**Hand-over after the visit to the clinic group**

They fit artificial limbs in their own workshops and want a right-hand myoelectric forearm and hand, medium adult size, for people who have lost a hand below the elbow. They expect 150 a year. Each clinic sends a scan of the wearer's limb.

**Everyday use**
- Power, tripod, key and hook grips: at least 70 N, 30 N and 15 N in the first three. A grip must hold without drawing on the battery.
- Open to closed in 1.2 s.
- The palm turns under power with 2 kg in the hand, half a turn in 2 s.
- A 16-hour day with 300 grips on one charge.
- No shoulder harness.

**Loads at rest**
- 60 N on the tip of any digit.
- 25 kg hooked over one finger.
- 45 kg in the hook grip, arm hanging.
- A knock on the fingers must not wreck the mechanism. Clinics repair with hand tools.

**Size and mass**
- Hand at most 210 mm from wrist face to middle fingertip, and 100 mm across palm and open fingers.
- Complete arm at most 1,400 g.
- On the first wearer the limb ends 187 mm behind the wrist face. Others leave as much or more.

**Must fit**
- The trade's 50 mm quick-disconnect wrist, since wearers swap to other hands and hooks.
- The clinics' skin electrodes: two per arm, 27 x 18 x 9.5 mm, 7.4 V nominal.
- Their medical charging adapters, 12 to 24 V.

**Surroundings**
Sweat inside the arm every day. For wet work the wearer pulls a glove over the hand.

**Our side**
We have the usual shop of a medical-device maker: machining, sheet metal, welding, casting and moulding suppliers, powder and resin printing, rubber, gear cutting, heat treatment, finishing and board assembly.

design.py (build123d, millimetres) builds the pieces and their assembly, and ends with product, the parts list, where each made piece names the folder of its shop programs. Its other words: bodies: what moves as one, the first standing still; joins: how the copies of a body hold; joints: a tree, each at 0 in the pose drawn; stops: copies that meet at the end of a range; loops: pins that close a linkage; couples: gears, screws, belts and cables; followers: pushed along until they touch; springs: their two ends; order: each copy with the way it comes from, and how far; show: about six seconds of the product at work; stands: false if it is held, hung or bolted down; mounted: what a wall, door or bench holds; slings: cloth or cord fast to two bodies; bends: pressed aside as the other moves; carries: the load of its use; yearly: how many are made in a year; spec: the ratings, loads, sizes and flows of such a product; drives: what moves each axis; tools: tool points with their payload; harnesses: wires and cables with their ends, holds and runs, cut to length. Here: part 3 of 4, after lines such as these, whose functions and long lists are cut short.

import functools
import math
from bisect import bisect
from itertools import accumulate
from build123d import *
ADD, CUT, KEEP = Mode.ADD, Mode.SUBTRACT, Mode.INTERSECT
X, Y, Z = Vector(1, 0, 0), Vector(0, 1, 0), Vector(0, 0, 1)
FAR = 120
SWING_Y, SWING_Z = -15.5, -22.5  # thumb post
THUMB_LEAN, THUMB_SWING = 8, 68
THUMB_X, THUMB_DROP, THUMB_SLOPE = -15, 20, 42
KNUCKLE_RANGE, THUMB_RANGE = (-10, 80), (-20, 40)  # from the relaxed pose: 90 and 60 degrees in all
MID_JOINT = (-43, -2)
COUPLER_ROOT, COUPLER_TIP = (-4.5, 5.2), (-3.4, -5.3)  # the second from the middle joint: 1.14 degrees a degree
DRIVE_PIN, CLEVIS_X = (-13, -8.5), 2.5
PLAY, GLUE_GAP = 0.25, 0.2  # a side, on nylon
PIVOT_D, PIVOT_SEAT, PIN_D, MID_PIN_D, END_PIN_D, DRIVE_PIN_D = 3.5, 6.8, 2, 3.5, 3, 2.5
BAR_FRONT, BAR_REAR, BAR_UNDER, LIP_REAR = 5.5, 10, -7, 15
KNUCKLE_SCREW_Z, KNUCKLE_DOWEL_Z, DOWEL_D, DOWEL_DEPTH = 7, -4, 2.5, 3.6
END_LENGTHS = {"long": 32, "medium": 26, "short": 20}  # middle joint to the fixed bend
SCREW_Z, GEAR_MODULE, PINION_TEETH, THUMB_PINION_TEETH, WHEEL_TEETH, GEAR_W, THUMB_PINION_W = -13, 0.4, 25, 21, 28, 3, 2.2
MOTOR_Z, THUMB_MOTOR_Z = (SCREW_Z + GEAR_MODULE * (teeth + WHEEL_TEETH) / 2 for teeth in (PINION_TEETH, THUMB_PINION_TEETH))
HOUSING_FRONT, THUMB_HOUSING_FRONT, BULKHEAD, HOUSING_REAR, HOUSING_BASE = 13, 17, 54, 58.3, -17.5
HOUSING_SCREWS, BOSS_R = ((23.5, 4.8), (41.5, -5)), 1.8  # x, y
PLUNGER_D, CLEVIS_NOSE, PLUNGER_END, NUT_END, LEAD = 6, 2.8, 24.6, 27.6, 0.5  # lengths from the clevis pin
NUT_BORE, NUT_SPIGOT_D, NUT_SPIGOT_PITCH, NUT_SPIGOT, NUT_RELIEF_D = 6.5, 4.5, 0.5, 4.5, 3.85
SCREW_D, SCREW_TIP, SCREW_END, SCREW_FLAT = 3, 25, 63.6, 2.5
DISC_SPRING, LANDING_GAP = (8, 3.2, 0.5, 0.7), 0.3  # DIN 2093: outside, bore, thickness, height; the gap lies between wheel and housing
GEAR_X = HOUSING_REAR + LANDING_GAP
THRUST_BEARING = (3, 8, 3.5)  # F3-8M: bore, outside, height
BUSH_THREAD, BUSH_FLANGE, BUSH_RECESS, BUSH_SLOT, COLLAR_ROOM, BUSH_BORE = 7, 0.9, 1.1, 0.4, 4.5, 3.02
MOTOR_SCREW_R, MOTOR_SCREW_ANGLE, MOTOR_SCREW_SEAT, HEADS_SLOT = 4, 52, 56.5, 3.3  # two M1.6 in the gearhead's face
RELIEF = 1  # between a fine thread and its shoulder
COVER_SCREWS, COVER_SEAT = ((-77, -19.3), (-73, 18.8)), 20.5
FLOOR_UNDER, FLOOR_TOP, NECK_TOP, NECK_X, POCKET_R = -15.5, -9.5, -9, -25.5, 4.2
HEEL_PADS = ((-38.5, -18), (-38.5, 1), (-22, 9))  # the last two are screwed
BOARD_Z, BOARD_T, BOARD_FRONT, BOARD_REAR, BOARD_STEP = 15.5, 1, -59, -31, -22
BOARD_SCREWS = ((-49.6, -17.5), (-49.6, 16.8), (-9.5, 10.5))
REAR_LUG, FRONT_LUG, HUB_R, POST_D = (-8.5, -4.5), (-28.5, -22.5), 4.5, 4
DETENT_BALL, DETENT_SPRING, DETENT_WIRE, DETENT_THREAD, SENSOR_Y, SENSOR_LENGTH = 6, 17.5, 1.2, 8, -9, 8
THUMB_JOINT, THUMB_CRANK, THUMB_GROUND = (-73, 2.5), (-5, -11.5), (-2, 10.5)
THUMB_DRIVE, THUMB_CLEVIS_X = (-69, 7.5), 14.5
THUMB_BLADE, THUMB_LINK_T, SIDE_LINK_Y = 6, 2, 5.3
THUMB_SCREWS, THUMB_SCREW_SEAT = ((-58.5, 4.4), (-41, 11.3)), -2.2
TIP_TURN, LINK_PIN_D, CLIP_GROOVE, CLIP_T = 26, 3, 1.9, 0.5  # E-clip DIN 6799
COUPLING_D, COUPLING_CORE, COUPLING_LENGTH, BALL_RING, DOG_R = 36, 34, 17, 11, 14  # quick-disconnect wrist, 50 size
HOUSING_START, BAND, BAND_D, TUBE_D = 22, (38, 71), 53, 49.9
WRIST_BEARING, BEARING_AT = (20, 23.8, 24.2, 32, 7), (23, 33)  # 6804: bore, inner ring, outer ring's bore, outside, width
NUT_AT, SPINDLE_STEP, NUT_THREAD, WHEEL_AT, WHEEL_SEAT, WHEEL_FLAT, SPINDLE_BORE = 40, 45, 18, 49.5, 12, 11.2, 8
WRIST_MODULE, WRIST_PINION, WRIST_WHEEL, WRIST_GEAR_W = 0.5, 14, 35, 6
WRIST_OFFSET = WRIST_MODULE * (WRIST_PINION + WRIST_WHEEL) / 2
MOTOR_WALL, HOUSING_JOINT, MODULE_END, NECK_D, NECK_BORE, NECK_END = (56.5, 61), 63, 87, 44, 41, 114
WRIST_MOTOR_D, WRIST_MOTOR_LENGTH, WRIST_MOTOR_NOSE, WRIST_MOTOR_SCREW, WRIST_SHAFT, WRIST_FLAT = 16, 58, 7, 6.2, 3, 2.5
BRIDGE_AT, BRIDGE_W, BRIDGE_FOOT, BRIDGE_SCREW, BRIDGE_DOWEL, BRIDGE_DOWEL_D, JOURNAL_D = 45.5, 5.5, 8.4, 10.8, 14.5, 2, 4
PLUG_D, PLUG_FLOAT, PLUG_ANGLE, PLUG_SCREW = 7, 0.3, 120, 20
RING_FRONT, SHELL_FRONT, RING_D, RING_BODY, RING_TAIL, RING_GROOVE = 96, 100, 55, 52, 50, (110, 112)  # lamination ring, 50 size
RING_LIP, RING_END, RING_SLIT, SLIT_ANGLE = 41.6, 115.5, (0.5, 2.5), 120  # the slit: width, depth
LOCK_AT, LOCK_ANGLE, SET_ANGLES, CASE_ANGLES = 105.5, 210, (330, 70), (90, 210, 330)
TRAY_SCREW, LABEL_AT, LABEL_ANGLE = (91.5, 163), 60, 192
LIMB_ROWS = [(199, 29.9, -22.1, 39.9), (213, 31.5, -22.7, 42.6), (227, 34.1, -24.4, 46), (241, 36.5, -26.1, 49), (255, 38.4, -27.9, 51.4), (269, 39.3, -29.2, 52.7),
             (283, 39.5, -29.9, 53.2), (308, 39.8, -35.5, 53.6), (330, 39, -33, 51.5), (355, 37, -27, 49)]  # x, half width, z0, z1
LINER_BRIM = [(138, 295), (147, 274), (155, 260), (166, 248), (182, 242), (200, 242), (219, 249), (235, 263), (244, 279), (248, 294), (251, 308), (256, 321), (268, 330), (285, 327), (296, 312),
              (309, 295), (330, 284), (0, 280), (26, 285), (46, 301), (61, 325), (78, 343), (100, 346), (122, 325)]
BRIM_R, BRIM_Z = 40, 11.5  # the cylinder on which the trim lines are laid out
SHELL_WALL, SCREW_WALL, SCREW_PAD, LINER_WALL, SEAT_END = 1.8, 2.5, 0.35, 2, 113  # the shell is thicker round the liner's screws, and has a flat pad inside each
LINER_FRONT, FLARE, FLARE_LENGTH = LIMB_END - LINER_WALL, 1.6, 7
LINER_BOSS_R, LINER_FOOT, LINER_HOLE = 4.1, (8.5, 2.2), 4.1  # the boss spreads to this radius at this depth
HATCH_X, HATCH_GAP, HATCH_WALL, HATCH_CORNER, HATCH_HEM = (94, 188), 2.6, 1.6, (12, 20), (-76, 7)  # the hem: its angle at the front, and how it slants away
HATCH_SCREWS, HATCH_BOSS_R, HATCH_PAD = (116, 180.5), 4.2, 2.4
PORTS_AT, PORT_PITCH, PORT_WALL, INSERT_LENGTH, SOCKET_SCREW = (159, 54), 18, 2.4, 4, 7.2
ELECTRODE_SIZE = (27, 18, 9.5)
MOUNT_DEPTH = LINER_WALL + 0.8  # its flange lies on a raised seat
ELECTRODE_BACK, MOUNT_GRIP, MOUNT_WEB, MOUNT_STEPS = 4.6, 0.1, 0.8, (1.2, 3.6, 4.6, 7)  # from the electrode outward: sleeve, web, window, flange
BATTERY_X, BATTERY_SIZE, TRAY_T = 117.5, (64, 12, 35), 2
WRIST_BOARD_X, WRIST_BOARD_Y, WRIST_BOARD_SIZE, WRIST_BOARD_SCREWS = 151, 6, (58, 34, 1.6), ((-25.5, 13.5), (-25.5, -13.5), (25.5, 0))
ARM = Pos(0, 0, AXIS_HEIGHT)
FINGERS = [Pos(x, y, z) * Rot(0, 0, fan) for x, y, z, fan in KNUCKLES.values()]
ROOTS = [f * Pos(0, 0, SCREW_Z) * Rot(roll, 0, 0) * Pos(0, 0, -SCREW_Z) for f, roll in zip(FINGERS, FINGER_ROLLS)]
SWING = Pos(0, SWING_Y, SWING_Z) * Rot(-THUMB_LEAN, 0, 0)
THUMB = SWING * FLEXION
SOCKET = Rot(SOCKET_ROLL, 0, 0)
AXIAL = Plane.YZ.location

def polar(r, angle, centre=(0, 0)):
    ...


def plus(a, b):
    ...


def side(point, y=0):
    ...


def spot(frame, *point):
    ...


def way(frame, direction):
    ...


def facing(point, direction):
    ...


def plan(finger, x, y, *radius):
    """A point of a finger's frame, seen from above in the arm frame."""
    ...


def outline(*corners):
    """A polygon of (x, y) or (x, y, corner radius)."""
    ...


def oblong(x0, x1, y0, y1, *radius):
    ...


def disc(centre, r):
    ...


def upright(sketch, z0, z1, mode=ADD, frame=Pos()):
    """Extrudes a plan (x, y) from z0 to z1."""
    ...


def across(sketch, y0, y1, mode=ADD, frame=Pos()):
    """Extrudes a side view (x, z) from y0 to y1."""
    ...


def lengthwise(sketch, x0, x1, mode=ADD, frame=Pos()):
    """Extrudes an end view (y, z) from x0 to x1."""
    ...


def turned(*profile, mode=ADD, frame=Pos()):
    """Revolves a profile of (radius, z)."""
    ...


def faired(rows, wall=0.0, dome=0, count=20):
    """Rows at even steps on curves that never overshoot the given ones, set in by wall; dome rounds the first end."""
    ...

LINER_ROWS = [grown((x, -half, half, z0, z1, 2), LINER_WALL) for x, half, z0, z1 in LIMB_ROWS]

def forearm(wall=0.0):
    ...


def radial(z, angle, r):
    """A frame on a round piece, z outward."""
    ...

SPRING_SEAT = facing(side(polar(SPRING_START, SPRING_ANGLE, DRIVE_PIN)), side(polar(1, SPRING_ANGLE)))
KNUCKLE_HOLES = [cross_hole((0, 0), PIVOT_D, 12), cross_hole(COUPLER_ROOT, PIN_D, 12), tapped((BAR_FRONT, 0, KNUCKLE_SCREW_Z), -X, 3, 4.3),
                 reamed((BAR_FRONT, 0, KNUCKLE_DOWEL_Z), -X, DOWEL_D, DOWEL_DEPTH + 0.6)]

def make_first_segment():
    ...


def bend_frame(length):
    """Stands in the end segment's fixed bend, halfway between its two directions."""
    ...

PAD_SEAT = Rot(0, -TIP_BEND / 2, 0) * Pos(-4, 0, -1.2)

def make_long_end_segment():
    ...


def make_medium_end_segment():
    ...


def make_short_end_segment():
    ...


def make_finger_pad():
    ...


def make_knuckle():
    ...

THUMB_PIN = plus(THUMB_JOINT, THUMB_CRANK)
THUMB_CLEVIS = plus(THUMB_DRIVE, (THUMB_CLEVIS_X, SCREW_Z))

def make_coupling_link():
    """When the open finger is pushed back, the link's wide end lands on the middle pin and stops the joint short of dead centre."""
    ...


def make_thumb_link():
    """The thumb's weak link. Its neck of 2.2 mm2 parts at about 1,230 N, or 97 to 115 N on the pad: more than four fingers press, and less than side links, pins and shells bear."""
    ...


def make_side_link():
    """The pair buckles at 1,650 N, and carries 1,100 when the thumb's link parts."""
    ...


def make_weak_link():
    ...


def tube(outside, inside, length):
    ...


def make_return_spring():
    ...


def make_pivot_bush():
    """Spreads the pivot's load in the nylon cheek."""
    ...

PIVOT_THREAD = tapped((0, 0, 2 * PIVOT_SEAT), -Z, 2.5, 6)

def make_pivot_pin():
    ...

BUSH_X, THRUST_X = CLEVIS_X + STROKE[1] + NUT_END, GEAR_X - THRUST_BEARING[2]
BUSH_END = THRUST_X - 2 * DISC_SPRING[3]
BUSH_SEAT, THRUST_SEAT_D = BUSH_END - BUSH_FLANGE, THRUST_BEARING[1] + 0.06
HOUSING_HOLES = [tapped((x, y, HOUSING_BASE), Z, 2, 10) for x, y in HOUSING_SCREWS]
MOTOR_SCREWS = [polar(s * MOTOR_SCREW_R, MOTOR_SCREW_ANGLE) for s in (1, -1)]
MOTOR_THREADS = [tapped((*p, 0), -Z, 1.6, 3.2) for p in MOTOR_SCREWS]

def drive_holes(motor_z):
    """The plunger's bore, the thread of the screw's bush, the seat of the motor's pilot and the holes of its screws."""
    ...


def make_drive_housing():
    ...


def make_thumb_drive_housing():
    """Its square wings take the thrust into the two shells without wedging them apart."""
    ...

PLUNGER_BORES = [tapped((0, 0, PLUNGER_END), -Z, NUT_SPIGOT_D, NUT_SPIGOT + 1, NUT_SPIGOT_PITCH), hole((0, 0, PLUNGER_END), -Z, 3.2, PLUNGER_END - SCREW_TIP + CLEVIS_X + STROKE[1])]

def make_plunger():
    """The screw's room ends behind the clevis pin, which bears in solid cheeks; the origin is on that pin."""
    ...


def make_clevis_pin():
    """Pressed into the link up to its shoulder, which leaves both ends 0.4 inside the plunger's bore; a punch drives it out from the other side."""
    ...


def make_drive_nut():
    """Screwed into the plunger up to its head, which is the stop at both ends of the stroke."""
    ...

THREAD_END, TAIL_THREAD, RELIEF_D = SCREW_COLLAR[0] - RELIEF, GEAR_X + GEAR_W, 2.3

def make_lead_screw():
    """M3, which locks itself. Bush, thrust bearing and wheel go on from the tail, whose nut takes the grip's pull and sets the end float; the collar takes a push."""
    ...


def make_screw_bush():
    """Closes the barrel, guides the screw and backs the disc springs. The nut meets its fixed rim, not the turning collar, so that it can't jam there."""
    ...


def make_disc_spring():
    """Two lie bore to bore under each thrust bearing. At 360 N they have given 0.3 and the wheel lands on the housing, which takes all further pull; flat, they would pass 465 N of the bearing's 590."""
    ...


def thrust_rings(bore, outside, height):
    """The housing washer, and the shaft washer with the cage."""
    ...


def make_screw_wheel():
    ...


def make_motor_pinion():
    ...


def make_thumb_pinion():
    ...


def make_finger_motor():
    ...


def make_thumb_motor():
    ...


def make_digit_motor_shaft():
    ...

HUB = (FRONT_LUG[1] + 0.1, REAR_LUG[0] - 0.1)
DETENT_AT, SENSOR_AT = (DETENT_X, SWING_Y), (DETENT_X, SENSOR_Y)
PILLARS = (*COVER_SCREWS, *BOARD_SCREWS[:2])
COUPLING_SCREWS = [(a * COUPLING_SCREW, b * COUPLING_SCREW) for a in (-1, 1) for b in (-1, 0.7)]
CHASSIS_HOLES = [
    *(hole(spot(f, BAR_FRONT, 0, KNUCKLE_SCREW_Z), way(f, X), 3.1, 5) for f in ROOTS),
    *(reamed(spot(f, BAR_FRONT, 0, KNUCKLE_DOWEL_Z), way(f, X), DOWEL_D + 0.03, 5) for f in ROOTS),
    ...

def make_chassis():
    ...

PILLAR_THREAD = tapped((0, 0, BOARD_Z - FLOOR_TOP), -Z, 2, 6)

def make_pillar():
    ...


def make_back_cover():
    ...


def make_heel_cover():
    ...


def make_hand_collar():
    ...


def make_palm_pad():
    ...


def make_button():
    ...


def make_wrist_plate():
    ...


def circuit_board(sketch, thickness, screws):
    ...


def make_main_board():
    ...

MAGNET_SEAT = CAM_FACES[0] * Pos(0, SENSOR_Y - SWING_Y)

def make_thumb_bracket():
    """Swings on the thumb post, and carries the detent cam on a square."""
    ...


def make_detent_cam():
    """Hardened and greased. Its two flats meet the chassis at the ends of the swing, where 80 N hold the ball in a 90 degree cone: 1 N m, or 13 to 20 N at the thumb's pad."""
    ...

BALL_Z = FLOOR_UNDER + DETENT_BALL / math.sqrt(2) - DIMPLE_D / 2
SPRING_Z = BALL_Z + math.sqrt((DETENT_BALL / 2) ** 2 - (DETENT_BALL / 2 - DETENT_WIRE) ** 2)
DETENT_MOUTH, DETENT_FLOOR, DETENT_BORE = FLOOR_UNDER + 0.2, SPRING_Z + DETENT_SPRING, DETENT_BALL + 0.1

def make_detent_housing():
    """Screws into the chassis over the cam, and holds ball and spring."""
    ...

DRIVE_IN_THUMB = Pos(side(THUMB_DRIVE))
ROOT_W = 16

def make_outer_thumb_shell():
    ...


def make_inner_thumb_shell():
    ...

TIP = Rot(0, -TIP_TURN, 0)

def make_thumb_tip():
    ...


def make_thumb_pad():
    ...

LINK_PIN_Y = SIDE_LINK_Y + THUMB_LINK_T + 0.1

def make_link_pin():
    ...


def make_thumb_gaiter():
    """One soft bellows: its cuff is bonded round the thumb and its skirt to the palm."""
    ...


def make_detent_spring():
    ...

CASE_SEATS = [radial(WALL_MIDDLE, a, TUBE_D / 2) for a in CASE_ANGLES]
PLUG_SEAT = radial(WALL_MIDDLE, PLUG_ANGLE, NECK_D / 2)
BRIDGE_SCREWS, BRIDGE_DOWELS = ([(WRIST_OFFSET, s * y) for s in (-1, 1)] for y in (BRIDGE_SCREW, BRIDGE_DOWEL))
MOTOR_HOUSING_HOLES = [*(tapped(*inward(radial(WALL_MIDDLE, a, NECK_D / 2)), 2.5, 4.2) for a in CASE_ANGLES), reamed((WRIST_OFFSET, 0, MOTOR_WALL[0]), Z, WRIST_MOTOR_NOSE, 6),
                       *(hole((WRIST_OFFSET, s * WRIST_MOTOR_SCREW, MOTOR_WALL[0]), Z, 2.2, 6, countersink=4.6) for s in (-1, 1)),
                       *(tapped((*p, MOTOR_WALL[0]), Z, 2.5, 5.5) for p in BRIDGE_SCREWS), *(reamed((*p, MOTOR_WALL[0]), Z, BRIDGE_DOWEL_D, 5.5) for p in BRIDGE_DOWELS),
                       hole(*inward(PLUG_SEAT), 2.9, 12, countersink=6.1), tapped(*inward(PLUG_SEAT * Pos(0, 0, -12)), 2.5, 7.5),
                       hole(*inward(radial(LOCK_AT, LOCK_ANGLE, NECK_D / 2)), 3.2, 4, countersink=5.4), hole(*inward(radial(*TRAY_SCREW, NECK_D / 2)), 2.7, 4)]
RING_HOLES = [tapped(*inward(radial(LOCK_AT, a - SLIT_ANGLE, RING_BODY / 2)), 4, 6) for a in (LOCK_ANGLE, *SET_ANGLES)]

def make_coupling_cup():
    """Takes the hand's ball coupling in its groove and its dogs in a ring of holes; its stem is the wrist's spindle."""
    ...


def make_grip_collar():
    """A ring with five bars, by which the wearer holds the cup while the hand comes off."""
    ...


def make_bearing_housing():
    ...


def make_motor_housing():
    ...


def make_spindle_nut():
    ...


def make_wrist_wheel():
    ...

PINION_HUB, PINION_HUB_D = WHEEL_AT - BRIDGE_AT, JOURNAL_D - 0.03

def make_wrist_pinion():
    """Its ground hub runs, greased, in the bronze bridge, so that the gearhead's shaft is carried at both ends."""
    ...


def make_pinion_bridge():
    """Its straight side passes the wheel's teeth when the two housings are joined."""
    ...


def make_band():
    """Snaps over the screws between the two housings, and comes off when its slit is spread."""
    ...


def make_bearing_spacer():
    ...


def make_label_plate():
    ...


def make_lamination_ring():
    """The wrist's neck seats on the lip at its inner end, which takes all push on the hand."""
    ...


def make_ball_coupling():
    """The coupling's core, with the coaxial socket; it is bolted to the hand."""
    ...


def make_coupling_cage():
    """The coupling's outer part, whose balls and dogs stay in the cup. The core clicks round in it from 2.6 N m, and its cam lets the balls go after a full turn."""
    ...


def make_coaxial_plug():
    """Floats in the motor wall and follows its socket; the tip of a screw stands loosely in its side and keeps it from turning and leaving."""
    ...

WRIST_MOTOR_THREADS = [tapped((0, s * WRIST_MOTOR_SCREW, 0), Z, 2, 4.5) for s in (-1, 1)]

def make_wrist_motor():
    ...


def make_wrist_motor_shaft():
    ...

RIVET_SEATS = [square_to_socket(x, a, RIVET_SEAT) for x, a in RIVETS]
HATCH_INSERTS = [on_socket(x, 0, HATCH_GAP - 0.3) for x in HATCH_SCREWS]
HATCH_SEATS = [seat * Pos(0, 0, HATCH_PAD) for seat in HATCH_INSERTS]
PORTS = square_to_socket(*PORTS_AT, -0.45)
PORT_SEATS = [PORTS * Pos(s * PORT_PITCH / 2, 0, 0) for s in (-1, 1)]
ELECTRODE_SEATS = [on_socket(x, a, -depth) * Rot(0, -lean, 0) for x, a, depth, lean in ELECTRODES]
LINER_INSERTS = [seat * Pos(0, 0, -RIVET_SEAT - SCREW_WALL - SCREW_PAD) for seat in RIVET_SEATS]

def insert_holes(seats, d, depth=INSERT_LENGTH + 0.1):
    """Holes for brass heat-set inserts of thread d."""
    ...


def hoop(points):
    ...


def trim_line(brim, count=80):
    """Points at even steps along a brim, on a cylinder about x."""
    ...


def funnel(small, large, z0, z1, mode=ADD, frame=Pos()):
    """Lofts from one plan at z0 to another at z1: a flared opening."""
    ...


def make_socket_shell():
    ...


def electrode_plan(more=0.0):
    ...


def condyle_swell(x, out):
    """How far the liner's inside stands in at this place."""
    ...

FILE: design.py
def liner_face(wall, count=26):
    """Rings of points from the closed end to the flared brim, set in by wall, and flattened under the electrodes."""
    first, *rest = LINER_ROWS
    table = faired([(LINER_FRONT, *first[1:]), *rest], wall, first[0] - LINER_FRONT, 20000)
    planes = [(spot(seat, 0, 0, LINER_WALL - MOUNT_DEPTH - wall), way(seat, Z)) for seat in ELECTRODE_SEATS]
    edge, lines = [tuple(p) for p in trim_line(LINER_BRIM, 480)], []
    for end in trim_line(LINER_BRIM):
        last, out = bisect(table, [end.X]), Vector(0, end.Y, end.Z).normalized()
        lines.append([])
        for x, _, y1, z0, z1, *_ in (table[round(last * math.sin(math.pi / 2 * k / (count - 1)) ** 2)] for k in range(count)):
            middle, ray = Vector(x, 0, (z0 + z1) / 2), Vector(0, y1 * out.Y, (z1 - z0) / 2 * out.Z)
            past = [max(0, ray.dot(n)) / (at - middle).dot(n) for at, n in planes]
            rim = max(0, 1 - min(math.dist((x, end.Y, end.Z), p) for p in edge) / FLARE_LENGTH) ** 2
            lift = FLARE * rim - condyle_swell(x, out) * (1 - rim) * bool(wall)
            lines[-1].append(middle + ray / (1 + sum(p ** 30 for p in past)) ** (1 / 30) + out * lift)
    return [list(ring) for ring in zip(*lines)]


@functools.cache
def liner_rings():
    """The outside, the half-round lip, and the inside."""
    outside, inside = liner_face(0), liner_face(LINER_WALL)
    rim, arcs = outside[-1], []
    for k, (a, b) in enumerate(zip(rim, inside[-1])):
        half, onward = (a - b) / 2, (rim[(k + 1) % len(rim)] - rim[k - 1]).normalized()
        arcs.append([b + half * (1 + c) + half.cross(onward) * s for c, s in (polar(1, turn) for turn in range(0, 181, 30))])
    return outside, [list(ring) for ring in zip(*arcs)], inside


def skinned(runs, end):
    """A solid through runs of rings, closed flat at the first ring and at the end ring."""
    skins = [Shell.make_loft([hoop(ring) for ring in rings]).face() if len(rings) > 2 else Face.make_surface_from_curves(*(hoop(ring).edge() for ring in rings)) for rings in runs]
    return Solid(Shell([*skins, Face(hoop(runs[0][0])), Face(hoop(end))]))


def backed(runs, x):
    """A solid behind these rings: it goes outward from the brim, and widens to a flat end at x."""
    brim = runs[-1][-1]
    wide, end = ([Vector(at or p.X, f * p.Y, BRIM_Z + f * (p.Z - BRIM_Z)) for p in brim] for at, f in ((None, 1.15), (x, 1.4)))
    return skinned([*runs, [brim, wide], [wide, end]], end)


@functools.cache
def liner_seats():
    """Raised seats for the electrodes' mounts, and bosses that bear on the shell under its screws."""
    foot, depth = LINER_FOOT
    with BuildPart() as seats:
        for seat in LINER_INSERTS:
            turned((0, -12), (foot, -12), (foot, -depth), (LINER_BOSS_R, 0), (0, 0), frame=seat)
        add(backed([liner_face(LINER_WALL / 2)], LIMB_ROWS[-1][0]), mode=CUT)
        for seat in ELECTRODE_SEATS:
            upright(electrode_plan(MOUNT_STEPS[3] + GLUE_GAP), -MOUNT_DEPTH + 0.6, 0, frame=seat)
    return seats.part


def liner_windows():
    with BuildPart() as windows:
        for seat in ELECTRODE_SEATS:
            upright(electrode_plan(MOUNT_STEPS[2] + GLUE_GAP), -6, 0, frame=seat)
    return windows.part


def make_liner():
    """A supracondylar socket that follows the wearer's limb: the swells of its two wings close above the elbow's condyles, so that the arm hangs on bone and does not turn on it.
    The limb goes in with the elbow bent, through the wide front, and springs the wings apart. The inserts stand in blind bosses on the outside."""
    outside, lip, inside = liner_rings()
    with BuildPart() as liner:
        add(skinned([outside, lip, inside], inside[0]))
        add(liner_seats())
        add(liner_windows(), mode=CUT)
        insert_holes(LINER_INSERTS, 4, LINER_HOLE)
    return liner.part


def make_electrode_mount():
    """Bonded into the liner's window. The limb lifts the electrode by 2 mm against the web, which keeps it on the skin with about 6 N; it pulls out of the sleeve."""
    sleeve, web, window, flange = MOUNT_STEPS
    with BuildPart() as mount:
        upright(electrode_plan(flange), 0, MOUNT_WEB)
        upright(electrode_plan(window), -MOUNT_DEPTH, 0)
        upright(electrode_plan(web), MOUNT_WEB - MOUNT_DEPTH, MOUNT_WEB, CUT)
        upright(electrode_plan(sleeve), -MOUNT_DEPTH, 1.6)
        upright(electrode_plan(sleeve) & oblong(-5, 5, -FAR, FAR), 0, ELECTRODE_BACK + MOUNT_WEB)
        upright(electrode_plan(-MOUNT_GRIP), -MOUNT_DEPTH, ELECTRODE_BACK, CUT)
    return mount.part


def hatch_side():
    """All that lies on the far side of the hatch's two long edges."""
    angle, slant = HATCH_HEM
    with BuildPart() as far_side:
        across(oblong(60, 220, -70, 80), 0.5, 80)
        upright(oblong(-FAR, 2 * FAR, -FAR, FAR), -FAR, 0, CUT, Pos(HATCH_X[0], 0, 0) * Rot(angle, 0, 0) * Rot(0, -slant, 0))
    return far_side.part


@functools.cache
def hatch_outside():
    (front, rear), (run, rise), reach = HATCH_X, HATCH_CORNER, PORT_PITCH / 2 + 7
    with BuildPart() as outside:
        add(forearm(-HATCH_GAP - HATCH_WALL))
        upright(outline((front, 0), (rear - run, 0), (rear, rise), (rear - 2, 60), (front + 2, 60)), -60, 70, KEEP)
        for seat in HATCH_SEATS:
            turned((0, -1.8), (6, -1.8), (4, 0), (0, 0), frame=seat)
            turned((0, -4), (1.65, -4), (1.75, 0), (3.4, 0), (4.4, 1), (0, 1), mode=CUT, frame=seat)
        funnel(oblong(-reach, reach, -6.5, 5, 5), oblong(-reach - 2, reach + 2, -8.5, 17.5, 7), 0, 8, CUT, PORTS)  # a finger reaches jack and switch here
    return outside.part


@functools.cache
def hatch_room():
    with BuildPart() as room:
        add(forearm(-HATCH_GAP))
        for seat in HATCH_INSERTS:
            turned((0, 0), (HATCH_BOSS_R + 0.8, 0), (HATCH_BOSS_R + 1.8, 1.4), (0, 1.4), mode=CUT, frame=seat)
            turned((0, -1), (HATCH_BOSS_R + 1.4, -1), (HATCH_BOSS_R + 0.4, 0), (0, 0), frame=seat)
    return room.part


def make_hatch():
    """A half shell over the service window. It stands off the socket on two bosses, and the open gap airs the charger."""
    with BuildPart() as hatch:
        add(hatch_outside())
        add(hatch_room(), mode=CUT)
        add(hatch_side(), mode=KEEP)
    return hatch.part


def make_socket_screw():
    with BuildPart() as screw:
        turned((0, -SOCKET_SCREW), (1.55, -SOCKET_SCREW), (2, 0.45 - SOCKET_SCREW), (2, -3.4), (1.5, -3.4), (1.5, -2), (2, -2), (2, 0), (5.5, 0), (5.5, 0.8), (4.5, 1.6), (0, 1.6))
        upright(oblong(-0.5, 0.5, -8, 8), 0.9, 2, CUT)  # driver slot
    return screw.part


WRIST_BOARD = Pos(WRIST_BOARD_X, WRIST_BOARD_Y, 0) * Rot(-90, 0, 0)
BOARD_INSERTS, TRAY_INSERT = [WRIST_BOARD * Pos(*p) for p in WRIST_BOARD_SCREWS], AXIAL * radial(*TRAY_SCREW, NECK_BORE / 2 - 0.15)


def make_tray():
    """A channel that plugs into the wrist's neck, with the battery between its walls and the wrist board on its back."""
    r, start, half, end = NECK_BORE / 2 - 0.2, NECK_END - 7, BATTERY_SIZE[2] / 2 + 0.3, BATTERY_X + BATTERY_SIZE[0] + 0.5
    with BuildPart() as tray:
        lengthwise(disc((0, 0), r) & oblong(-7, 7, -FAR, FAR), RING_FRONT, end + TRAY_T)
        across(oblong(0, end, -half, half), -FAR, 0, CUT)
        across(oblong(0, end + TRAY_T, -half, half), TRAY_T, FAR, CUT)
        for x0, x1, reach in ((0, BATTERY_X + 0.5, half), (132, 149, 12), (153, 170, 12)):
            across(oblong(x0, x1, -reach, reach, 3), -1, FAR, CUT)
        lengthwise(disc((0, 0), r) - disc((0, 0), r - 2) - oblong(0, FAR, -WRIST_MOTOR_D / 2, WRIST_MOTOR_D / 2), start, NECK_END)
        lengthwise(Rot(0, 0, TRAY_SCREW[1]) * (disc((0, 0), r + 0.15) & oblong(r - 4.5, r + 1, -4, 4)), TRAY_SCREW[0] - 4, NECK_END)
        for p in WRIST_BOARD_SCREWS:
            upright(disc(p, 3), TRAY_T - WRIST_BOARD_Y, 0, frame=WRIST_BOARD)
        insert_holes(BOARD_INSERTS, 2)
        insert_holes([TRAY_INSERT], 2.5, 8)
    return tray.part


def make_wrist_board():
    length, width, thickness = WRIST_BOARD_SIZE
    return circuit_board(oblong(-length / 2, length / 2, -width / 2, width / 2, 2), thickness, WRIST_BOARD_SCREWS)


def make_battery():
    length, thickness, width = BATTERY_SIZE
    with BuildPart() as pack:
        lengthwise(oblong(-thickness, 0, -width / 2, width / 2, 2.5), 0, length)
    return pack.part


def make_electrode():
    contacts = ELECTRODE_BACK - ELECTRODE_SIZE[2]
    with BuildPart() as electrode:
        upright(electrode_plan(), contacts + 0.5, ELECTRODE_BACK)
        for x in (-9, 0, 9):
            upright(oblong(x - 2.5, x + 2.5, -6, 6, 1), contacts, 0)
    return electrode.part


def make_charge_jack():
    with BuildPart() as jack:
        turned((0, -13), (3.25, -13), (3.25, -8), (4, -8), (4, 0), (5, 0), (5, 2), (2.85, 2), (2.85, -7.5), (1, -7.5), (1, 1), (0, 1))
    return jack.part


def make_power_switch():
    with BuildPart() as switch:
        turned((0, -13), (3.4, -13), (3.4, -8), (4, -8), (4, 0), (5, 0), (5, 1.5), (3, 1.5), (3, 3.2, 0.8), (0, 3.2))
    return switch.part


# ================================================================ standard parts
def dowel(d, length, *grooves):
    with BuildPart() as pin:
        Cylinder(d / 2, length, align=(Align.CENTER, Align.CENTER, Align.MIN))
        chamfer(pin.edges().filter_by(GeomType.CIRCLE), min(d, length) / 10)
        if grooves:
            upright(disc((0, 0), d / 2 + 0.04), *grooves)
    return pin.part


def machine_screw(standard, d, length):
    r, tip = d / 2, 0.12 * d
    cap, dome = {1.6: 1.5, 2: 1.9, 2.5: 2.25}.get(d, 2.75), {2.5: 2.35}.get(d, 0.95 * d)
    head = {"ISO4762": [(r, 0), (cap, 0), (cap, 0.9 * d), (cap - 0.08 * d, d)], "ISO7380": [(r, 0), (dome, 0), (dome, 0.3 * d, 0.3 * d), (0.38 * d, 0.55 * d)],
            "ISO10642": [(r, -0.62 * d), (1.12 * d, 0)], "ISO4026": [(r, 0)], "TAPPING": [(r, 0), (cap, 0), (cap, 0.8 * d, 0.35 * d), (r, 0.8 * d)]}[standard]
    top = head[-1][1]
    with BuildPart() as screw:
        turned((0, -length), (r - tip, -length), (r, tip - length), *head, (0, top))
        upright(outline(*(polar((0.45 if standard == "ISO4762" else 0.33) * d, 60 * k) for k in range(6))), top - 0.42 * d, top, CUT)
    return screw.part


def insert(d):
    return tube(d + 1, d, -INSERT_LENGTH)


def make_link_clip():
    with BuildPart() as clip:
        add(tube(4.5, CLIP_GROOVE, CLIP_T))
        upright(oblong(0, 3, -0.8, 0.8), 0, CLIP_T, CUT)
    return clip.part


def thin_nut(d, flats, height):
    corner = flats / math.sqrt(3)
    with BuildPart() as nut:
        turned((d / 2, 0), (flats / 2, 0), (corner + 0.1, height / 5), (corner + 0.1, 0.8 * height), (flats / 2, height), (d / 2, height))
        upright(outline(*(polar(corner - 0.005, 60 * k) for k in range(6))), 0, height, KEEP)
    return nut.part


def make_panel_nut():
    return thin_nut(8, 13, 4)


def make_tail_nut():
    return thin_nut(SCREW_D, 5.5, 1.5)


def bearing_rings(bore, inner, outer, outside, width):
    return tube(inner, bore, width), tube(outside, outer, width)


def make_detent_ball():
    with BuildPart() as ball:
        Sphere(DETENT_BALL / 2)
    return ball.part


SCREWS = {"Pivot screw": ("ISO7380", 2.5, 5), "Knuckle screw": ("ISO4762", 3, 8), "Short drive screw": ("ISO10642", 2, 8), "Long drive screw": ("ISO10642", 2, 12),
          "Board screw": ("ISO4762", 2, 5), "Cover screw": ("ISO4762", 2, 10), "Heel screw": ("ISO4762", 2, 6), "Thumb shell screw": ("TAPPING", 1.6, 6.5), "Set screw": ("ISO4026", 4, 4),
          "Coupling screw": ("ISO4762", 3, 16), "Case screw": ("ISO10642", 2.5, 6), "Wrist motor screw": ("ISO10642", 2, 8), "Locking screw": ("ISO7380", 4, 16),
          "Bridge screw": ("ISO4762", 2.5, 16), "Plug screw": ("ISO10642", 2.5, PLUG_SCREW), "Tray screw": ("ISO7380", 2.5, 6), "Hatch screw": ("ISO7380", 3, 6),
          "Digit motor screw": ("ISO4762", 1.6, 5)}
INSERTS = {"Hatch insert": (3, len(HATCH_SCREWS), "Socket shell"), "Liner insert": (4, 3, "Liner"), "Board insert": (2, 3, "Tray"), "Tray insert": (2.5, 1, "Tray")}  # thread, count, piece
DOWELS = {"Middle pin": (MID_PIN_D, 14, 11.8, 13.6), "Knuckle link pin": (PIN_D, 6, 4.2, 5.7), "End link pin": (END_PIN_D, 9, 5.9, 8.5), "Drive pin": (DRIVE_PIN_D, 14, 6.1, 7.9),
          "Knuckle dowel": (DOWEL_D, 8, 0.4, 3.2), "Bridge dowel": (BRIDGE_DOWEL_D, 8, 0.4, 3.6),
          "Thumb post": (POST_D, 24, 0.5, 3.8), "Thumb root pin": (POST_D, ROOT_W, 12, 15.5)}  # diameter, length, grooved from and to


# ================================================================ places
def between(frame, a, b, y=0):
    """Lays a flat link from pin a to pin b."""
    return frame * Plane(side(a, y), side(b) - side(a), -Y).location


def crosswise(frame, point, name):
    return frame * facing(side(point, -DOWELS[name][1] / 2), Y)


DIGITS, BEDS = [ARM * f for f in ROOTS], [ARM * f for f in FINGERS]
THUMB_AT = ARM * THUMB
DRIVES = [*BEDS, THUMB_AT * DRIVE_IN_THUMB]
PLUNGERS = [*DIGITS, DRIVES[4]]
CLEVISES = [*[CLEVIS_X] * 4, THUMB_CLEVIS_X]
CLEVIS_SEATS = [f * Pos(x, 0, SCREW_Z) * Rot(turn, 0, 0) for f, x, turn in zip(PLUNGERS, CLEVISES, (0, 0, 180, 180, 180))]  # each pin's head looks the way its punch comes
ENDS = [f * Pos(side(MID_JOINT)) for f in DIGITS]
END_SIZES = ("medium", "long", "medium", "short")
TIP_AT = THUMB_AT * Pos(side(THUMB_JOINT))
PIVOTS = [*DIGITS, TIP_AT * Rot(180, 0, 0)]
HAND, FOREARM = ARM * AXIAL, ARM * SOCKET
WRIST = FOREARM * AXIAL
PINION_AT = WRIST * Pos(WRIST_OFFSET, 0, WHEEL_AT) * Rot(0, 0, 180 / WRIST_PINION)
CAM_AT = ARM * SWING * Pos(HUB[0], 0, 0) * AXIAL
CLIP_SEATS = [THUMB_AT * Plane(side(p, -LINK_PIN_Y - 0.02), gap, -Y).location for p, gap in ((THUMB_PIN, Z), (THUMB_GROUND, -Z))]
FLUSH = 0.06  # a countersunk head lies this far under its face

if __name__ == "__main__":
    screws = {name: machine_screw(*size) for name, size in SCREWS.items()}
    dowels = {name: dowel(*size) for name, size in DOWELS.items()}
    knuckle, first, medium_end, finger_pad = make_knuckle(), make_first_segment(), make_medium_end_segment(), make_finger_pad()
    coupling_link, weak_link, return_spring, pivot_pin, link_pin = make_coupling_link(), make_weak_link(), make_return_spring(), make_pivot_pin(), make_link_pin()
    housing, plunger, lead_screw, wheel, pinion = make_drive_housing(), make_plunger(), make_lead_screw(), make_screw_wheel(), make_motor_pinion()
    motor, motor_shaft, pillar, socket_screw, electrode, mount = make_finger_motor(), make_digit_motor_shaft(), make_pillar(), make_socket_screw(), make_electrode(), make_electrode_mount()
    drive_nut, screw_bush, tail_nut, pivot_bush, side_link, clip = make_drive_nut(), make_screw_bush(), make_tail_nut(), make_pivot_bush(), make_side_link(), make_link_clip()
    clevis_pin, disc_spring = make_clevis_pin(), make_disc_spring()
    screw_rings, wrist_rings = thrust_rings(*THRUST_BEARING), bearing_rings(*WRIST_BEARING)
    assembly = Compound(children=[
        FOREARM * make_socket_shell(),  # Socket shell-1
        FOREARM * make_liner(),  # Liner-1
        FOREARM * make_hatch(),  # Hatch-1
        *[FOREARM * seat * screws["Hatch screw"] for seat in HATCH_SEATS],  # Hatch screw
        *[FOREARM * seat * socket_screw for seat in RIVET_SEATS],  # Socket screw
        *[FOREARM * seat * electrode for seat in ELECTRODE_SEATS],  # Electrode
        *[FOREARM * seat * mount for seat in ELECTRODE_SEATS],  # Electrode mount
        FOREARM * PORT_SEATS[0] * make_charge_jack(),  # Charge jack-1
        FOREARM * PORT_SEATS[1] * make_power_switch(),  # Power switch-1
        *[FOREARM * seat * Pos(0, 0, -PORT_WALL - 4) * make_panel_nut() for seat in PORT_SEATS],  # Panel nut
        *[FOREARM * seat * insert(3) for seat in HATCH_INSERTS],  # Hatch insert
        *[FOREARM * seat * insert(4) for seat in LINER_INSERTS],  # Liner insert
        *[FOREARM * seat * insert(2) for seat in BOARD_INSERTS],  # Board insert
        FOREARM * TRAY_INSERT * insert(2.5),  # Tray insert-1
        FOREARM * make_tray(),  # Tray-1
        FOREARM * Pos(BATTERY_X, 0, 0) * make_battery(),  # Battery-1
        FOREARM * WRIST_BOARD * make_wrist_board(),  # Wrist board-1
        WRIST * radial(*TRAY_SCREW, NECK_D / 2 - 0.03) * screws["Tray screw"],  # Tray screw-1
        WRIST * Rot(0, 0, SLIT_ANGLE) * make_lamination_ring(),  # Lamination ring-1
        WRIST * radial(LOCK_AT, LOCK_ANGLE, NECK_D / 2 + 14.82) * screws["Locking screw"],  # Locking screw-1
        *[WRIST * radial(LOCK_AT, a, NECK_D / 2 + 3.97) * screws["Set screw"] for a in SET_ANGLES],  # Set screw
        WRIST * make_motor_housing(),  # Motor housing-1
        WRIST * make_bearing_housing(),  # Bearing housing-1
        *[WRIST * seat * Pos(0, 0, -0.25) * screws["Case screw"] for seat in CASE_SEATS],  # Case screw
        WRIST * make_band(),  # Band-1
        WRIST * radial(LABEL_AT, LABEL_ANGLE, BAND_D / 2) * make_label_plate(),  # Label plate-1
        WRIST * make_coaxial_plug(),  # Coaxial plug-1
        WRIST * PLUG_SEAT * Pos(0, 0, -0.25) * screws["Plug screw"],  # Plug screw-1
        WRIST * Pos(WRIST_OFFSET, 0, MOTOR_WALL[1]) * make_wrist_motor(),  # Wrist motor-1
        *[WRIST * facing((WRIST_OFFSET, s * WRIST_MOTOR_SCREW, MOTOR_WALL[0] + FLUSH), -Z) * screws["Wrist motor screw"] for s in (-1, 1)],  # Wrist motor screw
        PINION_AT * Pos(0, 0, -PINION_HUB) * make_wrist_motor_shaft(),  # Wrist motor shaft-1
        PINION_AT * make_wrist_pinion(),  # Wrist pinion-1
        WRIST * make_pinion_bridge(),  # Pinion bridge-1
        *[WRIST * facing((*p, BRIDGE_AT), -Z) * screws["Bridge screw"] for p in BRIDGE_SCREWS],  # Bridge screw
        *[WRIST * facing((*p, MOTOR_WALL[1] - 0.2), -Z) * dowels["Bridge dowel"] for p in BRIDGE_DOWELS],  # Bridge dowel
        WRIST * Pos(0, 0, WHEEL_AT) * make_wrist_wheel(),  # Wrist wheel-1

        *[WRIST * Pos(0, 0, z) * wrist_rings[0] for z in BEARING_AT],  # Wrist bearing inner
        *[WRIST * Pos(0, 0, z) * wrist_rings[1] for z in BEARING_AT],  # Wrist bearing outer
        WRIST * Pos(0, 0, BEARING_AT[0] + WRIST_BEARING[4]) * make_bearing_spacer(),  # Bearing spacer-1
        WRIST * make_spindle_nut(),  # Spindle nut-1
        WRIST * make_coupling_cup(),  # Coupling cup-1
        WRIST * make_grip_collar(),  # Grip collar-1
        HAND * make_ball_coupling(),  # Ball coupling-1
        HAND * make_coupling_cage(),  # Coupling cage-1
        *[HAND * Pos(*p, 4) * screws["Coupling screw"] for p in COUPLING_SCREWS],  # Coupling screw
        HAND * make_wrist_plate(),  # Wrist plate-1
        ARM * make_chassis(),  # Chassis-1
        ARM * make_hand_collar(),  # Hand collar-1
        ARM * make_back_cover(),  # Back cover-1
        ARM * make_heel_cover(),  # Heel cover-1
        ARM * make_palm_pad(),  # Palm pad-1
        ARM * make_button(),  # Button-1
        ARM * make_thumb_gaiter(),  # Thumb gaiter-1
        *[ARM * Pos(*p, FLOOR_TOP) * pillar for p in PILLARS],  # Pillar
        *[ARM * Pos(*p, COVER_SEAT) * screws["Cover screw"] for p in COVER_SCREWS],  # Cover screw
        *[ARM * facing((*p, FLOOR_UNDER - 2), -Z) * screws["Heel screw"] for p in HEEL_PADS[1:]],  # Heel screw
        ARM * Pos(0, 0, BOARD_Z) * make_main_board(),  # Main board-1
        *[ARM * Pos(*p, BOARD_Z + BOARD_T) * screws["Board screw"] for p in BOARD_SCREWS],  # Board screw
        *[FOREARM * WRIST_BOARD * Pos(*p, WRIST_BOARD_SIZE[2]) * screws["Board screw"] for p in WRIST_BOARD_SCREWS],  # Board screw
        *[f * housing for f in BEDS],  # Drive housing
        DRIVES[4] * make_thumb_drive_housing(),  # Thumb drive housing-1
        *[ARM * facing((*plan(k, *p), FLOOR_UNDER + FLUSH), -Z) * screws["Short drive screw"] for k in (0, 3) for p in HOUSING_SCREWS],  # Short drive screw
        *[ARM * facing((*plan(k, *p), FLOOR_UNDER + FLUSH), -Z) * screws["Long drive screw"] for k in (1, 2) for p in HOUSING_SCREWS],  # Long drive screw
        *[f * Pos(BULKHEAD, 0, MOTOR_Z) * AXIAL * motor for f in BEDS],  # Finger motor
        *[f * Pos(GEAR_X + GEAR_W - 10.5, 0, MOTOR_Z) * AXIAL * Rot(0, 0, 90) * motor_shaft for f in BEDS],  # Finger motor shaft
        DRIVES[4] * Pos(BULKHEAD, 0, THUMB_MOTOR_Z) * AXIAL * make_thumb_motor(),  # Thumb motor-1
        DRIVES[4] * Pos(GEAR_X + GEAR_W - 10.5, 0, THUMB_MOTOR_Z) * AXIAL * Rot(0, 0, 90) * motor_shaft,  # Thumb motor shaft-1
        *[f * Pos(MOTOR_SCREW_SEAT, 0, z) * AXIAL * Pos(*p) * screws["Digit motor screw"] for f, z in zip(DRIVES, (*[MOTOR_Z] * 4, THUMB_MOTOR_Z)) for p in MOTOR_SCREWS],  # Digit motor screw
        *[f * Pos(GEAR_X, 0, MOTOR_Z) * AXIAL * Rot(0, 0, 90) * pinion for f in BEDS],  # Motor pinion
        DRIVES[4] * Pos(GEAR_X, 0, THUMB_MOTOR_Z) * AXIAL * Rot(0, 0, 90) * make_thumb_pinion(),  # Thumb pinion-1
        *[f * Pos(GEAR_X, 0, SCREW_Z) * AXIAL * Rot(0, 0, 90) * wheel for f in DRIVES],  # Screw wheel
        *[f * Pos(0, 0, SCREW_Z) * AXIAL * Rot(0, 0, 90) * lead_screw for f in DRIVES],  # Lead screw
        *[f * Pos(0, 0, SCREW_Z) * AXIAL * screw_bush for f in DRIVES],  # Screw bush
        *[f * facing((BUSH_END + DISC_SPRING[3], 0, SCREW_Z), X * s) * disc_spring for f in DRIVES for s in (-1, 1)],  # Disc spring
        *[f * Pos(TAIL_THREAD, 0, SCREW_Z) * AXIAL * tail_nut for f in DRIVES],  # Tail nut
        *[f * Pos(THRUST_X, 0, SCREW_Z) * AXIAL * screw_rings[1] for f in DRIVES],  # Screw bearing inner
        *[f * Pos(THRUST_X, 0, SCREW_Z) * AXIAL * screw_rings[0] for f in DRIVES],  # Screw bearing outer
        *[seat * AXIAL * plunger for seat in CLEVIS_SEATS],  # Plunger
        *[seat * AXIAL * drive_nut for seat in CLEVIS_SEATS],  # Drive nut
        *[seat * facing((0, 0, 0), Y) * clevis_pin for seat in CLEVIS_SEATS],  # Clevis pin
        *[f * knuckle for f in DIGITS],  # Knuckle
        *[f * facing((BAR_REAR, 0, KNUCKLE_SCREW_Z), X) * screws["Knuckle screw"] for f in DIGITS],  # Knuckle screw
        *[f * facing((BAR_FRONT - DOWEL_DEPTH, 0, KNUCKLE_DOWEL_Z), X) * dowels["Knuckle dowel"] for f in DIGITS],  # Knuckle dowel
        *[f * facing(Y * s * PIVOT_SEAT, Y * -s) * pivot_bush for f in DIGITS for s in (1, -1)],  # Pivot bush
        *[f * first for f in DIGITS],  # First segment
        *[ENDS[k] * medium_end for k in (0, 2)],  # Medium end segment
        ENDS[1] * make_long_end_segment(),  # Long end segment-1
        ENDS[3] * make_short_end_segment(),  # Short end segment-1
        *[f * bend_frame(END_LENGTHS[size]) * PAD_SEAT * finger_pad for f, size in zip(ENDS, END_SIZES)],  # Finger pad
        *[between(f, plus(MID_JOINT, COUPLER_TIP), COUPLER_ROOT) * coupling_link for f in DIGITS],  # Coupling link
        *[between(f, DRIVE_PIN, (CLEVIS_X, SCREW_Z)) * weak_link for f in DIGITS],  # Weak link
        *[f * SPRING_SEAT * return_spring for f in DIGITS],  # Return spring
        *[f * facing(Y * PIVOT_SEAT, -Y) * pivot_pin for f in PIVOTS],  # Pivot pin
        *[f * facing(Y * -PIVOT_SEAT, -Y) * screws["Pivot screw"] for f in PIVOTS],  # Pivot screw
        *[crosswise(f, MID_JOINT, "Middle pin") * dowels["Middle pin"] for f in DIGITS],  # Middle pin
        *[crosswise(f, COUPLER_ROOT, "Knuckle link pin") * dowels["Knuckle link pin"] for f in DIGITS],  # Knuckle link pin
        *[crosswise(f, COUPLER_TIP, "End link pin") * dowels["End link pin"] for f in ENDS],  # End link pin
        *[crosswise(f, DRIVE_PIN, "Drive pin") * dowels["Drive pin"] for f in DIGITS],  # Drive pin
        ARM * SWING * make_thumb_bracket(),  # Thumb bracket-1
        ARM * facing((REAR_LUG[1], SWING_Y, SWING_Z), -X) * dowels["Thumb post"],  # Thumb post-1
        CAM_AT * make_detent_cam(),  # Detent cam-1
        ARM * Pos(*DETENT_AT, BALL_Z) * make_detent_ball(),  # Detent ball-1
        ARM * Pos(*DETENT_AT, SPRING_Z) * make_detent_spring(),  # Detent spring-1
        ARM * Pos(*DETENT_AT) * make_detent_housing(),  # Detent housing-1
        CAM_AT * MAGNET_SEAT * Pos(0, 0, -2.1) * dowel(3, 2),  # Magnet-1
        ARM * Pos(*SENSOR_AT, FLOOR_UNDER + 0.2) * dowel(3, SENSOR_LENGTH),  # Thumb sensor-1
        THUMB_AT * make_outer_thumb_shell(),  # Outer thumb shell-1
        THUMB_AT * make_inner_thumb_shell(),  # Inner thumb shell-1
        *[THUMB_AT * facing(side(p, THUMB_SCREW_SEAT), -Y) * screws["Thumb shell screw"] for p in THUMB_SCREWS],  # Thumb shell screw
        crosswise(THUMB_AT, (0, 0), "Thumb root pin") * dowels["Thumb root pin"],  # Thumb root pin-1
        TIP_AT * make_thumb_tip(),  # Thumb tip-1
        TIP_AT * TIP * make_thumb_pad(),  # Thumb pad-1
        between(THUMB_AT, THUMB_PIN, THUMB_CLEVIS) * make_thumb_link(),  # Thumb link-1
        *[between(THUMB_AT, THUMB_PIN, THUMB_GROUND, s * (SIDE_LINK_Y + THUMB_LINK_T / 2)) * side_link for s in (1, -1)],  # Side link
        *[THUMB_AT * facing(side(p, LINK_PIN_Y), -Y) * link_pin for p in (THUMB_PIN, THUMB_GROUND)],  # Link pin
        *[seat * clip for seat in CLIP_SEATS],  # Link clip
    ])


# ================================================================ product
def copies(name, *numbers):
    return [f"{name}-{n}" for n in numbers]


def xyz(frame, *point):
    return [round(v, 4) for v in spot(frame, *point)]


def uvw(frame, direction):
    return [round(v, 6) for v in way(frame, direction)]


def hinge(name, on, moves, frame, point=(0, 0), axis=-Y, **more):
    return {"name": name, "type": "hinge", "on": on, "moves": moves, "at": xyz(frame, side(point)), "axis": uvw(frame, axis), **more}


def loop(first, second, frame, point):
    return {"between": [first, second], "at": xyz(frame, side(point)), "axis": uvw(frame, Y)}


def put(names, frame=None, *moves):
    """A step of the order; the moves lead from the piece's place outward."""
    step = {"put": [names] if isinstance(names, str) else names}
    if len(moves) == 1:
        return {**step, "from": uvw(frame, moves[0].normalized()), "travel": round(moves[0].length)}
    return {**step, "path": [uvw(frame, m) for m in moves]} if moves else step


def seated(name, seats):
    return [put(f"{name}-{n + 1}", FOREARM * seat, Z * 35) for n, seat in enumerate(seats)]


def thread(male, d, pitch, start, end):
    return {"male": male, "d": d, "pitch": pitch, "from": [0, 0, start], "to": [0, 0, end]}


def threads(holes):
    return [{"male": False, "d": h["tap"], "pitch": h["pitch"], "from": list(h["at"]), "to": list(h["at"] + h["along"] * h["tap_depth"])} for h in holes if "tap" in h]


BLACK, RUBBER, ANODISED = "#1d1f22 plastic", "black rubber", "#232528 anodised"
MADE = {
    ("PA6-GF30", BLACK): ["First segment", "Long end segment", "Medium end segment", "Short end segment"],
    ("PA12", BLACK): ["Back cover", "Heel cover", "Hand collar", "Outer thumb shell", "Inner thumb shell",
                      "Thumb tip", "Tray", "Liner"],
    ("PA12", "#45474a plastic"): ["Socket shell", "Hatch"],
    ("PA12", "white plastic"): ["Grip collar"],
    ("PA12", "#c4cad6 paint"): ["Label plate"],
    ("ABS", "white plastic"): ["Band"],
    ("rubber NBR", RUBBER): ["Finger pad", "Thumb pad", "Palm pad", "Button", "Thumb gaiter", "Electrode mount"],
    ("aluminium 7075-T6", ANODISED): ["Chassis", "Knuckle", "Drive housing", "Thumb drive housing", "Thumb bracket", "Coupling cup"],
    ("aluminium 6061-T6", ANODISED): ["Wrist plate", "Bearing housing", "Motor housing"],
    ("aluminium 6061-T6", "aluminium"): ["Lamination ring", "Spindle nut", "Bearing spacer"],
    ("stainless spring steel 301", "stainless steel"): ["Coupling link"],
    ("stainless spring steel 301", "blackened steel"): ["Side link"],
    ("stainless steel 303", "stainless steel"): ["Pivot pin", "Pivot bush", "Lead screw", "Motor pinion", "Thumb pinion", "Detent housing", "Socket screw"],
    ("stainless steel 420", "stainless steel"): ["Link pin", "Clevis pin", "Detent cam"],
    ("alloy steel 42CrMo4", "steel"): ["Wrist pinion", "Wrist wheel"],
    ("spring steel", "steel"): ["Return spring", "Detent spring"],
    ("brass C360", "brass"): ["Weak link", "Screw wheel", "Pillar"],
    ("phosphor bronze", "nickel"): ["Plunger", "Thumb link"],
    ("phosphor bronze", "bronze"): ["Drive nut", "Screw bush", "Pinion bridge"],
    ("FR4", "green"): ["Main board", "Wrist board"],
}
THREADS = {
    "Chassis": threads(CHASSIS_HOLES), "Knuckle": threads(KNUCKLE_HOLES), "Drive housing": threads([*drive_holes(MOTOR_Z), *HOUSING_HOLES]), "Pivot pin": threads([PIVOT_THREAD]),
    "Lamination ring": threads(RING_HOLES), "Thumb drive housing": threads(drive_holes(THUMB_MOTOR_Z)), "Screw bush": [thread(True, BUSH_THREAD, 0.5, BUSH_SEAT - RELIEF, BUSH_X)],
    "Motor housing": threads(MOTOR_HOUSING_HOLES), "Pillar": [*threads([PILLAR_THREAD]), thread(True, 2.5, 0.45, -1.2, -4.2)],
    "Lead screw": [thread(True, SCREW_D, LEAD, THREAD_END, SCREW_TIP), thread(True, SCREW_D, LEAD, TAIL_THREAD, SCREW_END)], "Plunger": threads(PLUNGER_BORES),
    "Drive nut": [thread(False, SCREW_D, LEAD, NUT_END, PLUNGER_END - NUT_SPIGOT), thread(True, NUT_SPIGOT_D, NUT_SPIGOT_PITCH, PLUNGER_END - RELIEF, PLUNGER_END - NUT_SPIGOT)],
    "Coupling cup": [thread(True, NUT_THREAD, 1, NUT_AT + 1.2, SPINDLE_STEP)], "Spindle nut": [thread(False, NUT_THREAD, 1, NUT_AT, SPINDLE_STEP - 0.3)],
    "Socket screw": [thread(True, 4, 0.7, -3.4, -SOCKET_SCREW)], "Detent housing": [thread(True, DETENT_THREAD, 0.5, NECK_TOP - RELIEF, DETENT_MOUTH)],
}
FINGER_MOTOR = "coreless gear motor 12 mm 7.4 V 4.5 W, 5:1 planetary, with encoder"
THUMB_MOTOR = "coreless gear motor 10 mm 7.4 V 2.5 W, 8.6:1 planetary, with encoder"
WRIST_MOTOR = "coreless gear motor 16 mm 7.4 V 3 W, 243:1 planetary for 0.6 N m (0.9 briefly, 1.04 at rest), with spring-applied brake 5 mN m"
THRUST_UNIT = "thrust ball bearing F3-8M, 3 x 8 x 3.5, static rating 590 N"
COUPLING = "quick-disconnect wrist coupling, ball lock, with friction ratchet 2.6 N m and 4-way coaxial socket 6 A"
pieces = {
    **{name: {"folder": name.lower().replace(" ", "_"), "material": material, "finish": finish, **({"threads": THREADS[name]} if name in THREADS else {})}
       for (material, finish), names in MADE.items() for name in names},
    **{name: {"bought": f"{standard} M{d}x{length}", "finish": "stainless steel"} for name, (standard, d, length) in SCREWS.items()},
    **{name: {"bought": f"grooved pin {d}x{length}, hardened stainless, grooved from {a} to {b}", "finish": "stainless steel", "material": "stainless steel 420"} for name, (d, length, a, b) in DOWELS.items()},
    "Link clip": {"bought": f"DIN6799 {CLIP_GROOVE}", "finish": "blackened steel"},
    **{name: {"bought": f"INSERT M{d}x{INSERT_LENGTH}"} for name, (d, *_) in INSERTS.items()}, "Panel nut": {"bought": "ISO4035 M8x1"},
    "Screw bearing inner": {"bought": THRUST_UNIT, "finish": "steel", "grams": 0.55}, "Screw bearing outer": {"bought": THRUST_UNIT, "finish": "steel", "grams": 0.3},
    "Disc spring": {"bought": "disc spring DIN 2093, 8 x 3.2 x 0.5, 357 N at 0.15 mm", "finish": "blackened steel", "material": "spring steel"},
    "Tail nut": {"bought": f"ISO4035 M{SCREW_D}", "finish": "stainless steel"},
    "Wrist bearing inner": {"bought": "BEARING 6804"}, "Wrist bearing outer": {"bought": "BEARING 6804"},
    "Detent ball": {"bought": f"BALL {DETENT_BALL}"}, "Magnet": {"bought": "MAGNET 3x2"}, "Charge jack": {"bought": "JACK 5.5x2.1"},
    "Finger motor": {"bought": FINGER_MOTOR, "finish": "steel", "grams": 24, "threads": threads(MOTOR_THREADS)}, "Finger motor shaft": {"bought": FINGER_MOTOR, "finish": "steel", "grams": 0.3},
    "Thumb motor": {"bought": THUMB_MOTOR, "finish": "steel", "grams": 17, "threads": threads(MOTOR_THREADS)}, "Thumb motor shaft": {"bought": THUMB_MOTOR, "finish": "steel", "grams": 0.3},
    "Wrist motor": {"bought": WRIST_MOTOR, "finish": "steel", "grams": 58, "threads": threads(WRIST_MOTOR_THREADS)}, "Wrist motor shaft": {"bought": WRIST_MOTOR, "finish": "steel", "grams": 1},
    "Ball coupling": {"bought": COUPLING, "finish": "steel", "grams": 35}, "Coupling cage": {"bought": COUPLING, "finish": "steel", "grams": 20},
    "Coaxial plug": {"bought": "4-way coaxial slip ring plug 6 A", "finish": "brass", "grams": 7},
    "Battery": {"bought": "lithium polymer battery 7.4 V 1300 mAh with protection, balancer and thermistor", "finish": "blue plastic", "grams": 62},
    "Electrode": {"bought": "myoelectric skin electrode 7.4 V 1 mA, 27 x 18 x 9.5", "finish": "grey plastic", "grams": 4.5},
    "Power switch": {"bought": "latching push switch 12 V 6 A, M8 bush", "finish": "black plastic", "grams": 3, "threads": [thread(True, 8, 1, 0, -8)]},
    "Thumb sensor": {"bought": f"Hall sensor 3.3 V, barrel 3 x {SENSOR_LENGTH}, with leads", "finish": "black plastic", "grams": 0.3},
}

bodies = {
    "forearm": ["Socket shell-1"],
    "wrist rotor": ["Wrist motor shaft-1", "Wrist pinion-1"],
    "wrist spindle": [*(f"{name}-1" for name in ("Coupling cup", "Wrist wheel", "Spindle nut", "Bearing spacer", "Grip collar", "Coupling cage")), *copies("Wrist bearing inner", 1, 2)],
    "palm": [*(f"{name}-1" for name in ("Chassis", "Ball coupling", "Wrist plate", "Hand collar", "Back cover", "Heel cover", "Palm pad", "Button", "Main board", "Thumb post", "Thumb sensor",
                                         "Detent housing", "Detent spring")),
             *copies("Cover screw", 1, 2), *copies("Heel screw", 1, 2), *copies("Board screw", 1, 2, 3),
             *(c for name in ("Coupling screw", "Pillar", "Short drive screw", "Long drive screw", "Knuckle", "Knuckle screw", "Knuckle dowel", "Knuckle link pin") for c in copies(name, 1, 2, 3, 4))],
    "thumb bracket": ["Thumb bracket-1", "Detent cam-1", "Magnet-1", "Link pin-2", "Link clip-2"],
    "detent ball": ["Detent ball-1"],
    "thumb": ["Outer thumb shell-1", "Inner thumb shell-1", "Thumb root pin-1", "Thumb gaiter-1", "Pivot pin-5", "Pivot screw-5", *copies("Thumb shell screw", 1, 2)],
    "thumb tip": ["Thumb tip-1", "Thumb pad-1", "Link pin-1", "Link clip-1"],
    "thumb link": ["Thumb link-1", "Clevis pin-5"],
    "outer side link": ["Side link-1"],
    "inner side link": ["Side link-2"],
}
joints = [
    hinge("wrist", "forearm", "wrist spindle", ARM, (BEARING_AT[1], 0), X),
    hinge("hand ratchet", "wrist spindle", "palm", ARM, (BALL_RING, 0), X, holds_by=["Ball coupling-1", "Coupling cage-1"]),  # it slips before the wrist's gearhead is overloaded
    hinge("wrist rotor", "forearm", "wrist rotor", PINION_AT, axis=Z),
    hinge("thumb swing", "palm", "thumb bracket", ARM * SWING, (THUMB_X, 0), -X, range=[0, THUMB_SWING], holds_by=["Detent ball-1", "Detent cam-1"]),
    {"name": "detent", "type": "slide", "on": "palm", "moves": "detent ball", "at": xyz(ARM, *DETENT_AT, BALL_Z), "axis": [0, 0, -1], "range": [-1.4, 0]},
    hinge("thumb flexion", "thumb bracket", "thumb", THUMB_AT, range=list(THUMB_RANGE)),  # swung aside, the controller stops it at KEY_FLEXION
    hinge("thumb end joint", "thumb", "thumb tip", TIP_AT),
    *(hinge(link, "thumb bracket", link, THUMB_AT, THUMB_GROUND) for link in ("outer side link", "inner side link")),
]
loops = [loop(link, "thumb tip", THUMB_AT, THUMB_PIN) for link in ("outer side link", "inner side link", "thumb link")]
couples = [{"follows": "wrist rotor", "drive": "wrist", "ratio": -WRIST_WHEEL / WRIST_PINION, "between": ["Wrist pinion-1", "Wrist wheel-1"]}]
springs = [{"copy": "Detent spring-1", "from": ["palm", xyz(ARM, *DETENT_AT, DETENT_FLOOR)], "to": ["detent ball", xyz(ARM, *DETENT_AT, SPRING_Z)]}]
stops = [{"joint": "thumb swing", "at": a, "between": ["Detent cam-1", "Chassis-1"]} for a in (0, THUMB_SWING)]
# A finger's motor idles at 15,000 rpm and gives 7.8 mN m at its bridge's 1.67 A. Through 5.6:1, with friction 0.1 in the greased screw, that is 163 N and 22.3 mm/s at the clevis: 2 N m on the knuckle
# and the middle joint together, 18 to 20 N at each pad in the tripod grip, and over 80 N in the power grip. The thumb's gives 4.9 mN m at 1 A: 187 N and 10.4 mm/s, 1.4 to 2.4 N m, and up to 16.5 N
# in the key grip; in the tripod grip it stands, and its screw locks. The wrist's brake holds 3 N m without current. Rated torques are those at 0.5 A, which is what the motors bear for long under their covers.
drives = [{"joint": "wrist", "by": ["Wrist motor-1", "Wrist motor shaft-1"], "rated": 0.85, "peak": 1.65, "speed": 125, "brake": True},
          {"joint": "thumb flexion", "by": ["Thumb motor-1", "Thumb motor shaft-1"], "rated": 0.72, "peak": 1.44, "speed": 51.5}]
# Every fixed thread in metal is set with threadlocker: screws, set screws, pillars, bushes, nuts and the detent's housing.
joins = [
    *([a, b, "glue"] for a, b in (("Lamination ring-1", "Socket shell-1"), ("Label plate-1", "Band-1"), ("Grip collar-1", "Coupling cup-1"), ("Palm pad-1", "Chassis-1"),
                                  ("Hand collar-1", "Wrist plate-1"), ("Button-1", "Back cover-1"),
                                  ("Thumb pad-1", "Thumb tip-1"), ("Detent cam-1", "Thumb bracket-1"), ("Magnet-1", "Detent cam-1"), ("Thumb sensor-1", "Chassis-1"),
                                  ("Wrist pinion-1", "Wrist motor shaft-1"), ("Wrist wheel-1", "Coupling cup-1"))),
    *(["Thumb gaiter-1", seat, "glue"] for seat in ("Outer thumb shell-1", "Inner thumb shell-1", "Heel cover-1", "Hand collar-1")),
    ["Battery-1", "Tray-1", "glue"],  # double-sided tape
    *([f"Electrode mount-{n}", other, how] for n in (1, 2) for other, how in (("Liner-1", "glue"), (f"Electrode-{n}", "press"))),
    *([a, b, "press"] for a, b in (("Thumb post-1", "Chassis-1"), ("Thumb root pin-1", "Outer thumb shell-1"), ("Clevis pin-5", "Thumb link-1"),
                                   ("Bridge dowel-1", "Motor housing-1"), ("Bridge dowel-2", "Motor housing-1"))),
    *([f"Wrist bearing {ring}-{n}", seat, "press"] for n in (1, 2) for ring, seat in (("inner", "Coupling cup-1"), ("outer", "Bearing housing-1"))),
    *([f"{name}-{n + 1}", f"{piece}-1", "press"] for name, (_, count, piece) in INSERTS.items() for n in range(count)),  # knurled and melted in
    ["Band-1", "Motor housing-1", "snap"],
    ["Coupling cage-1", "Coupling cup-1", "snap"],  # its balls lock in the groove until the hand has made a full turn on the ratchet; the cam inside is the unit's own
]
order, hand_steps, finger_steps = [], [], {}
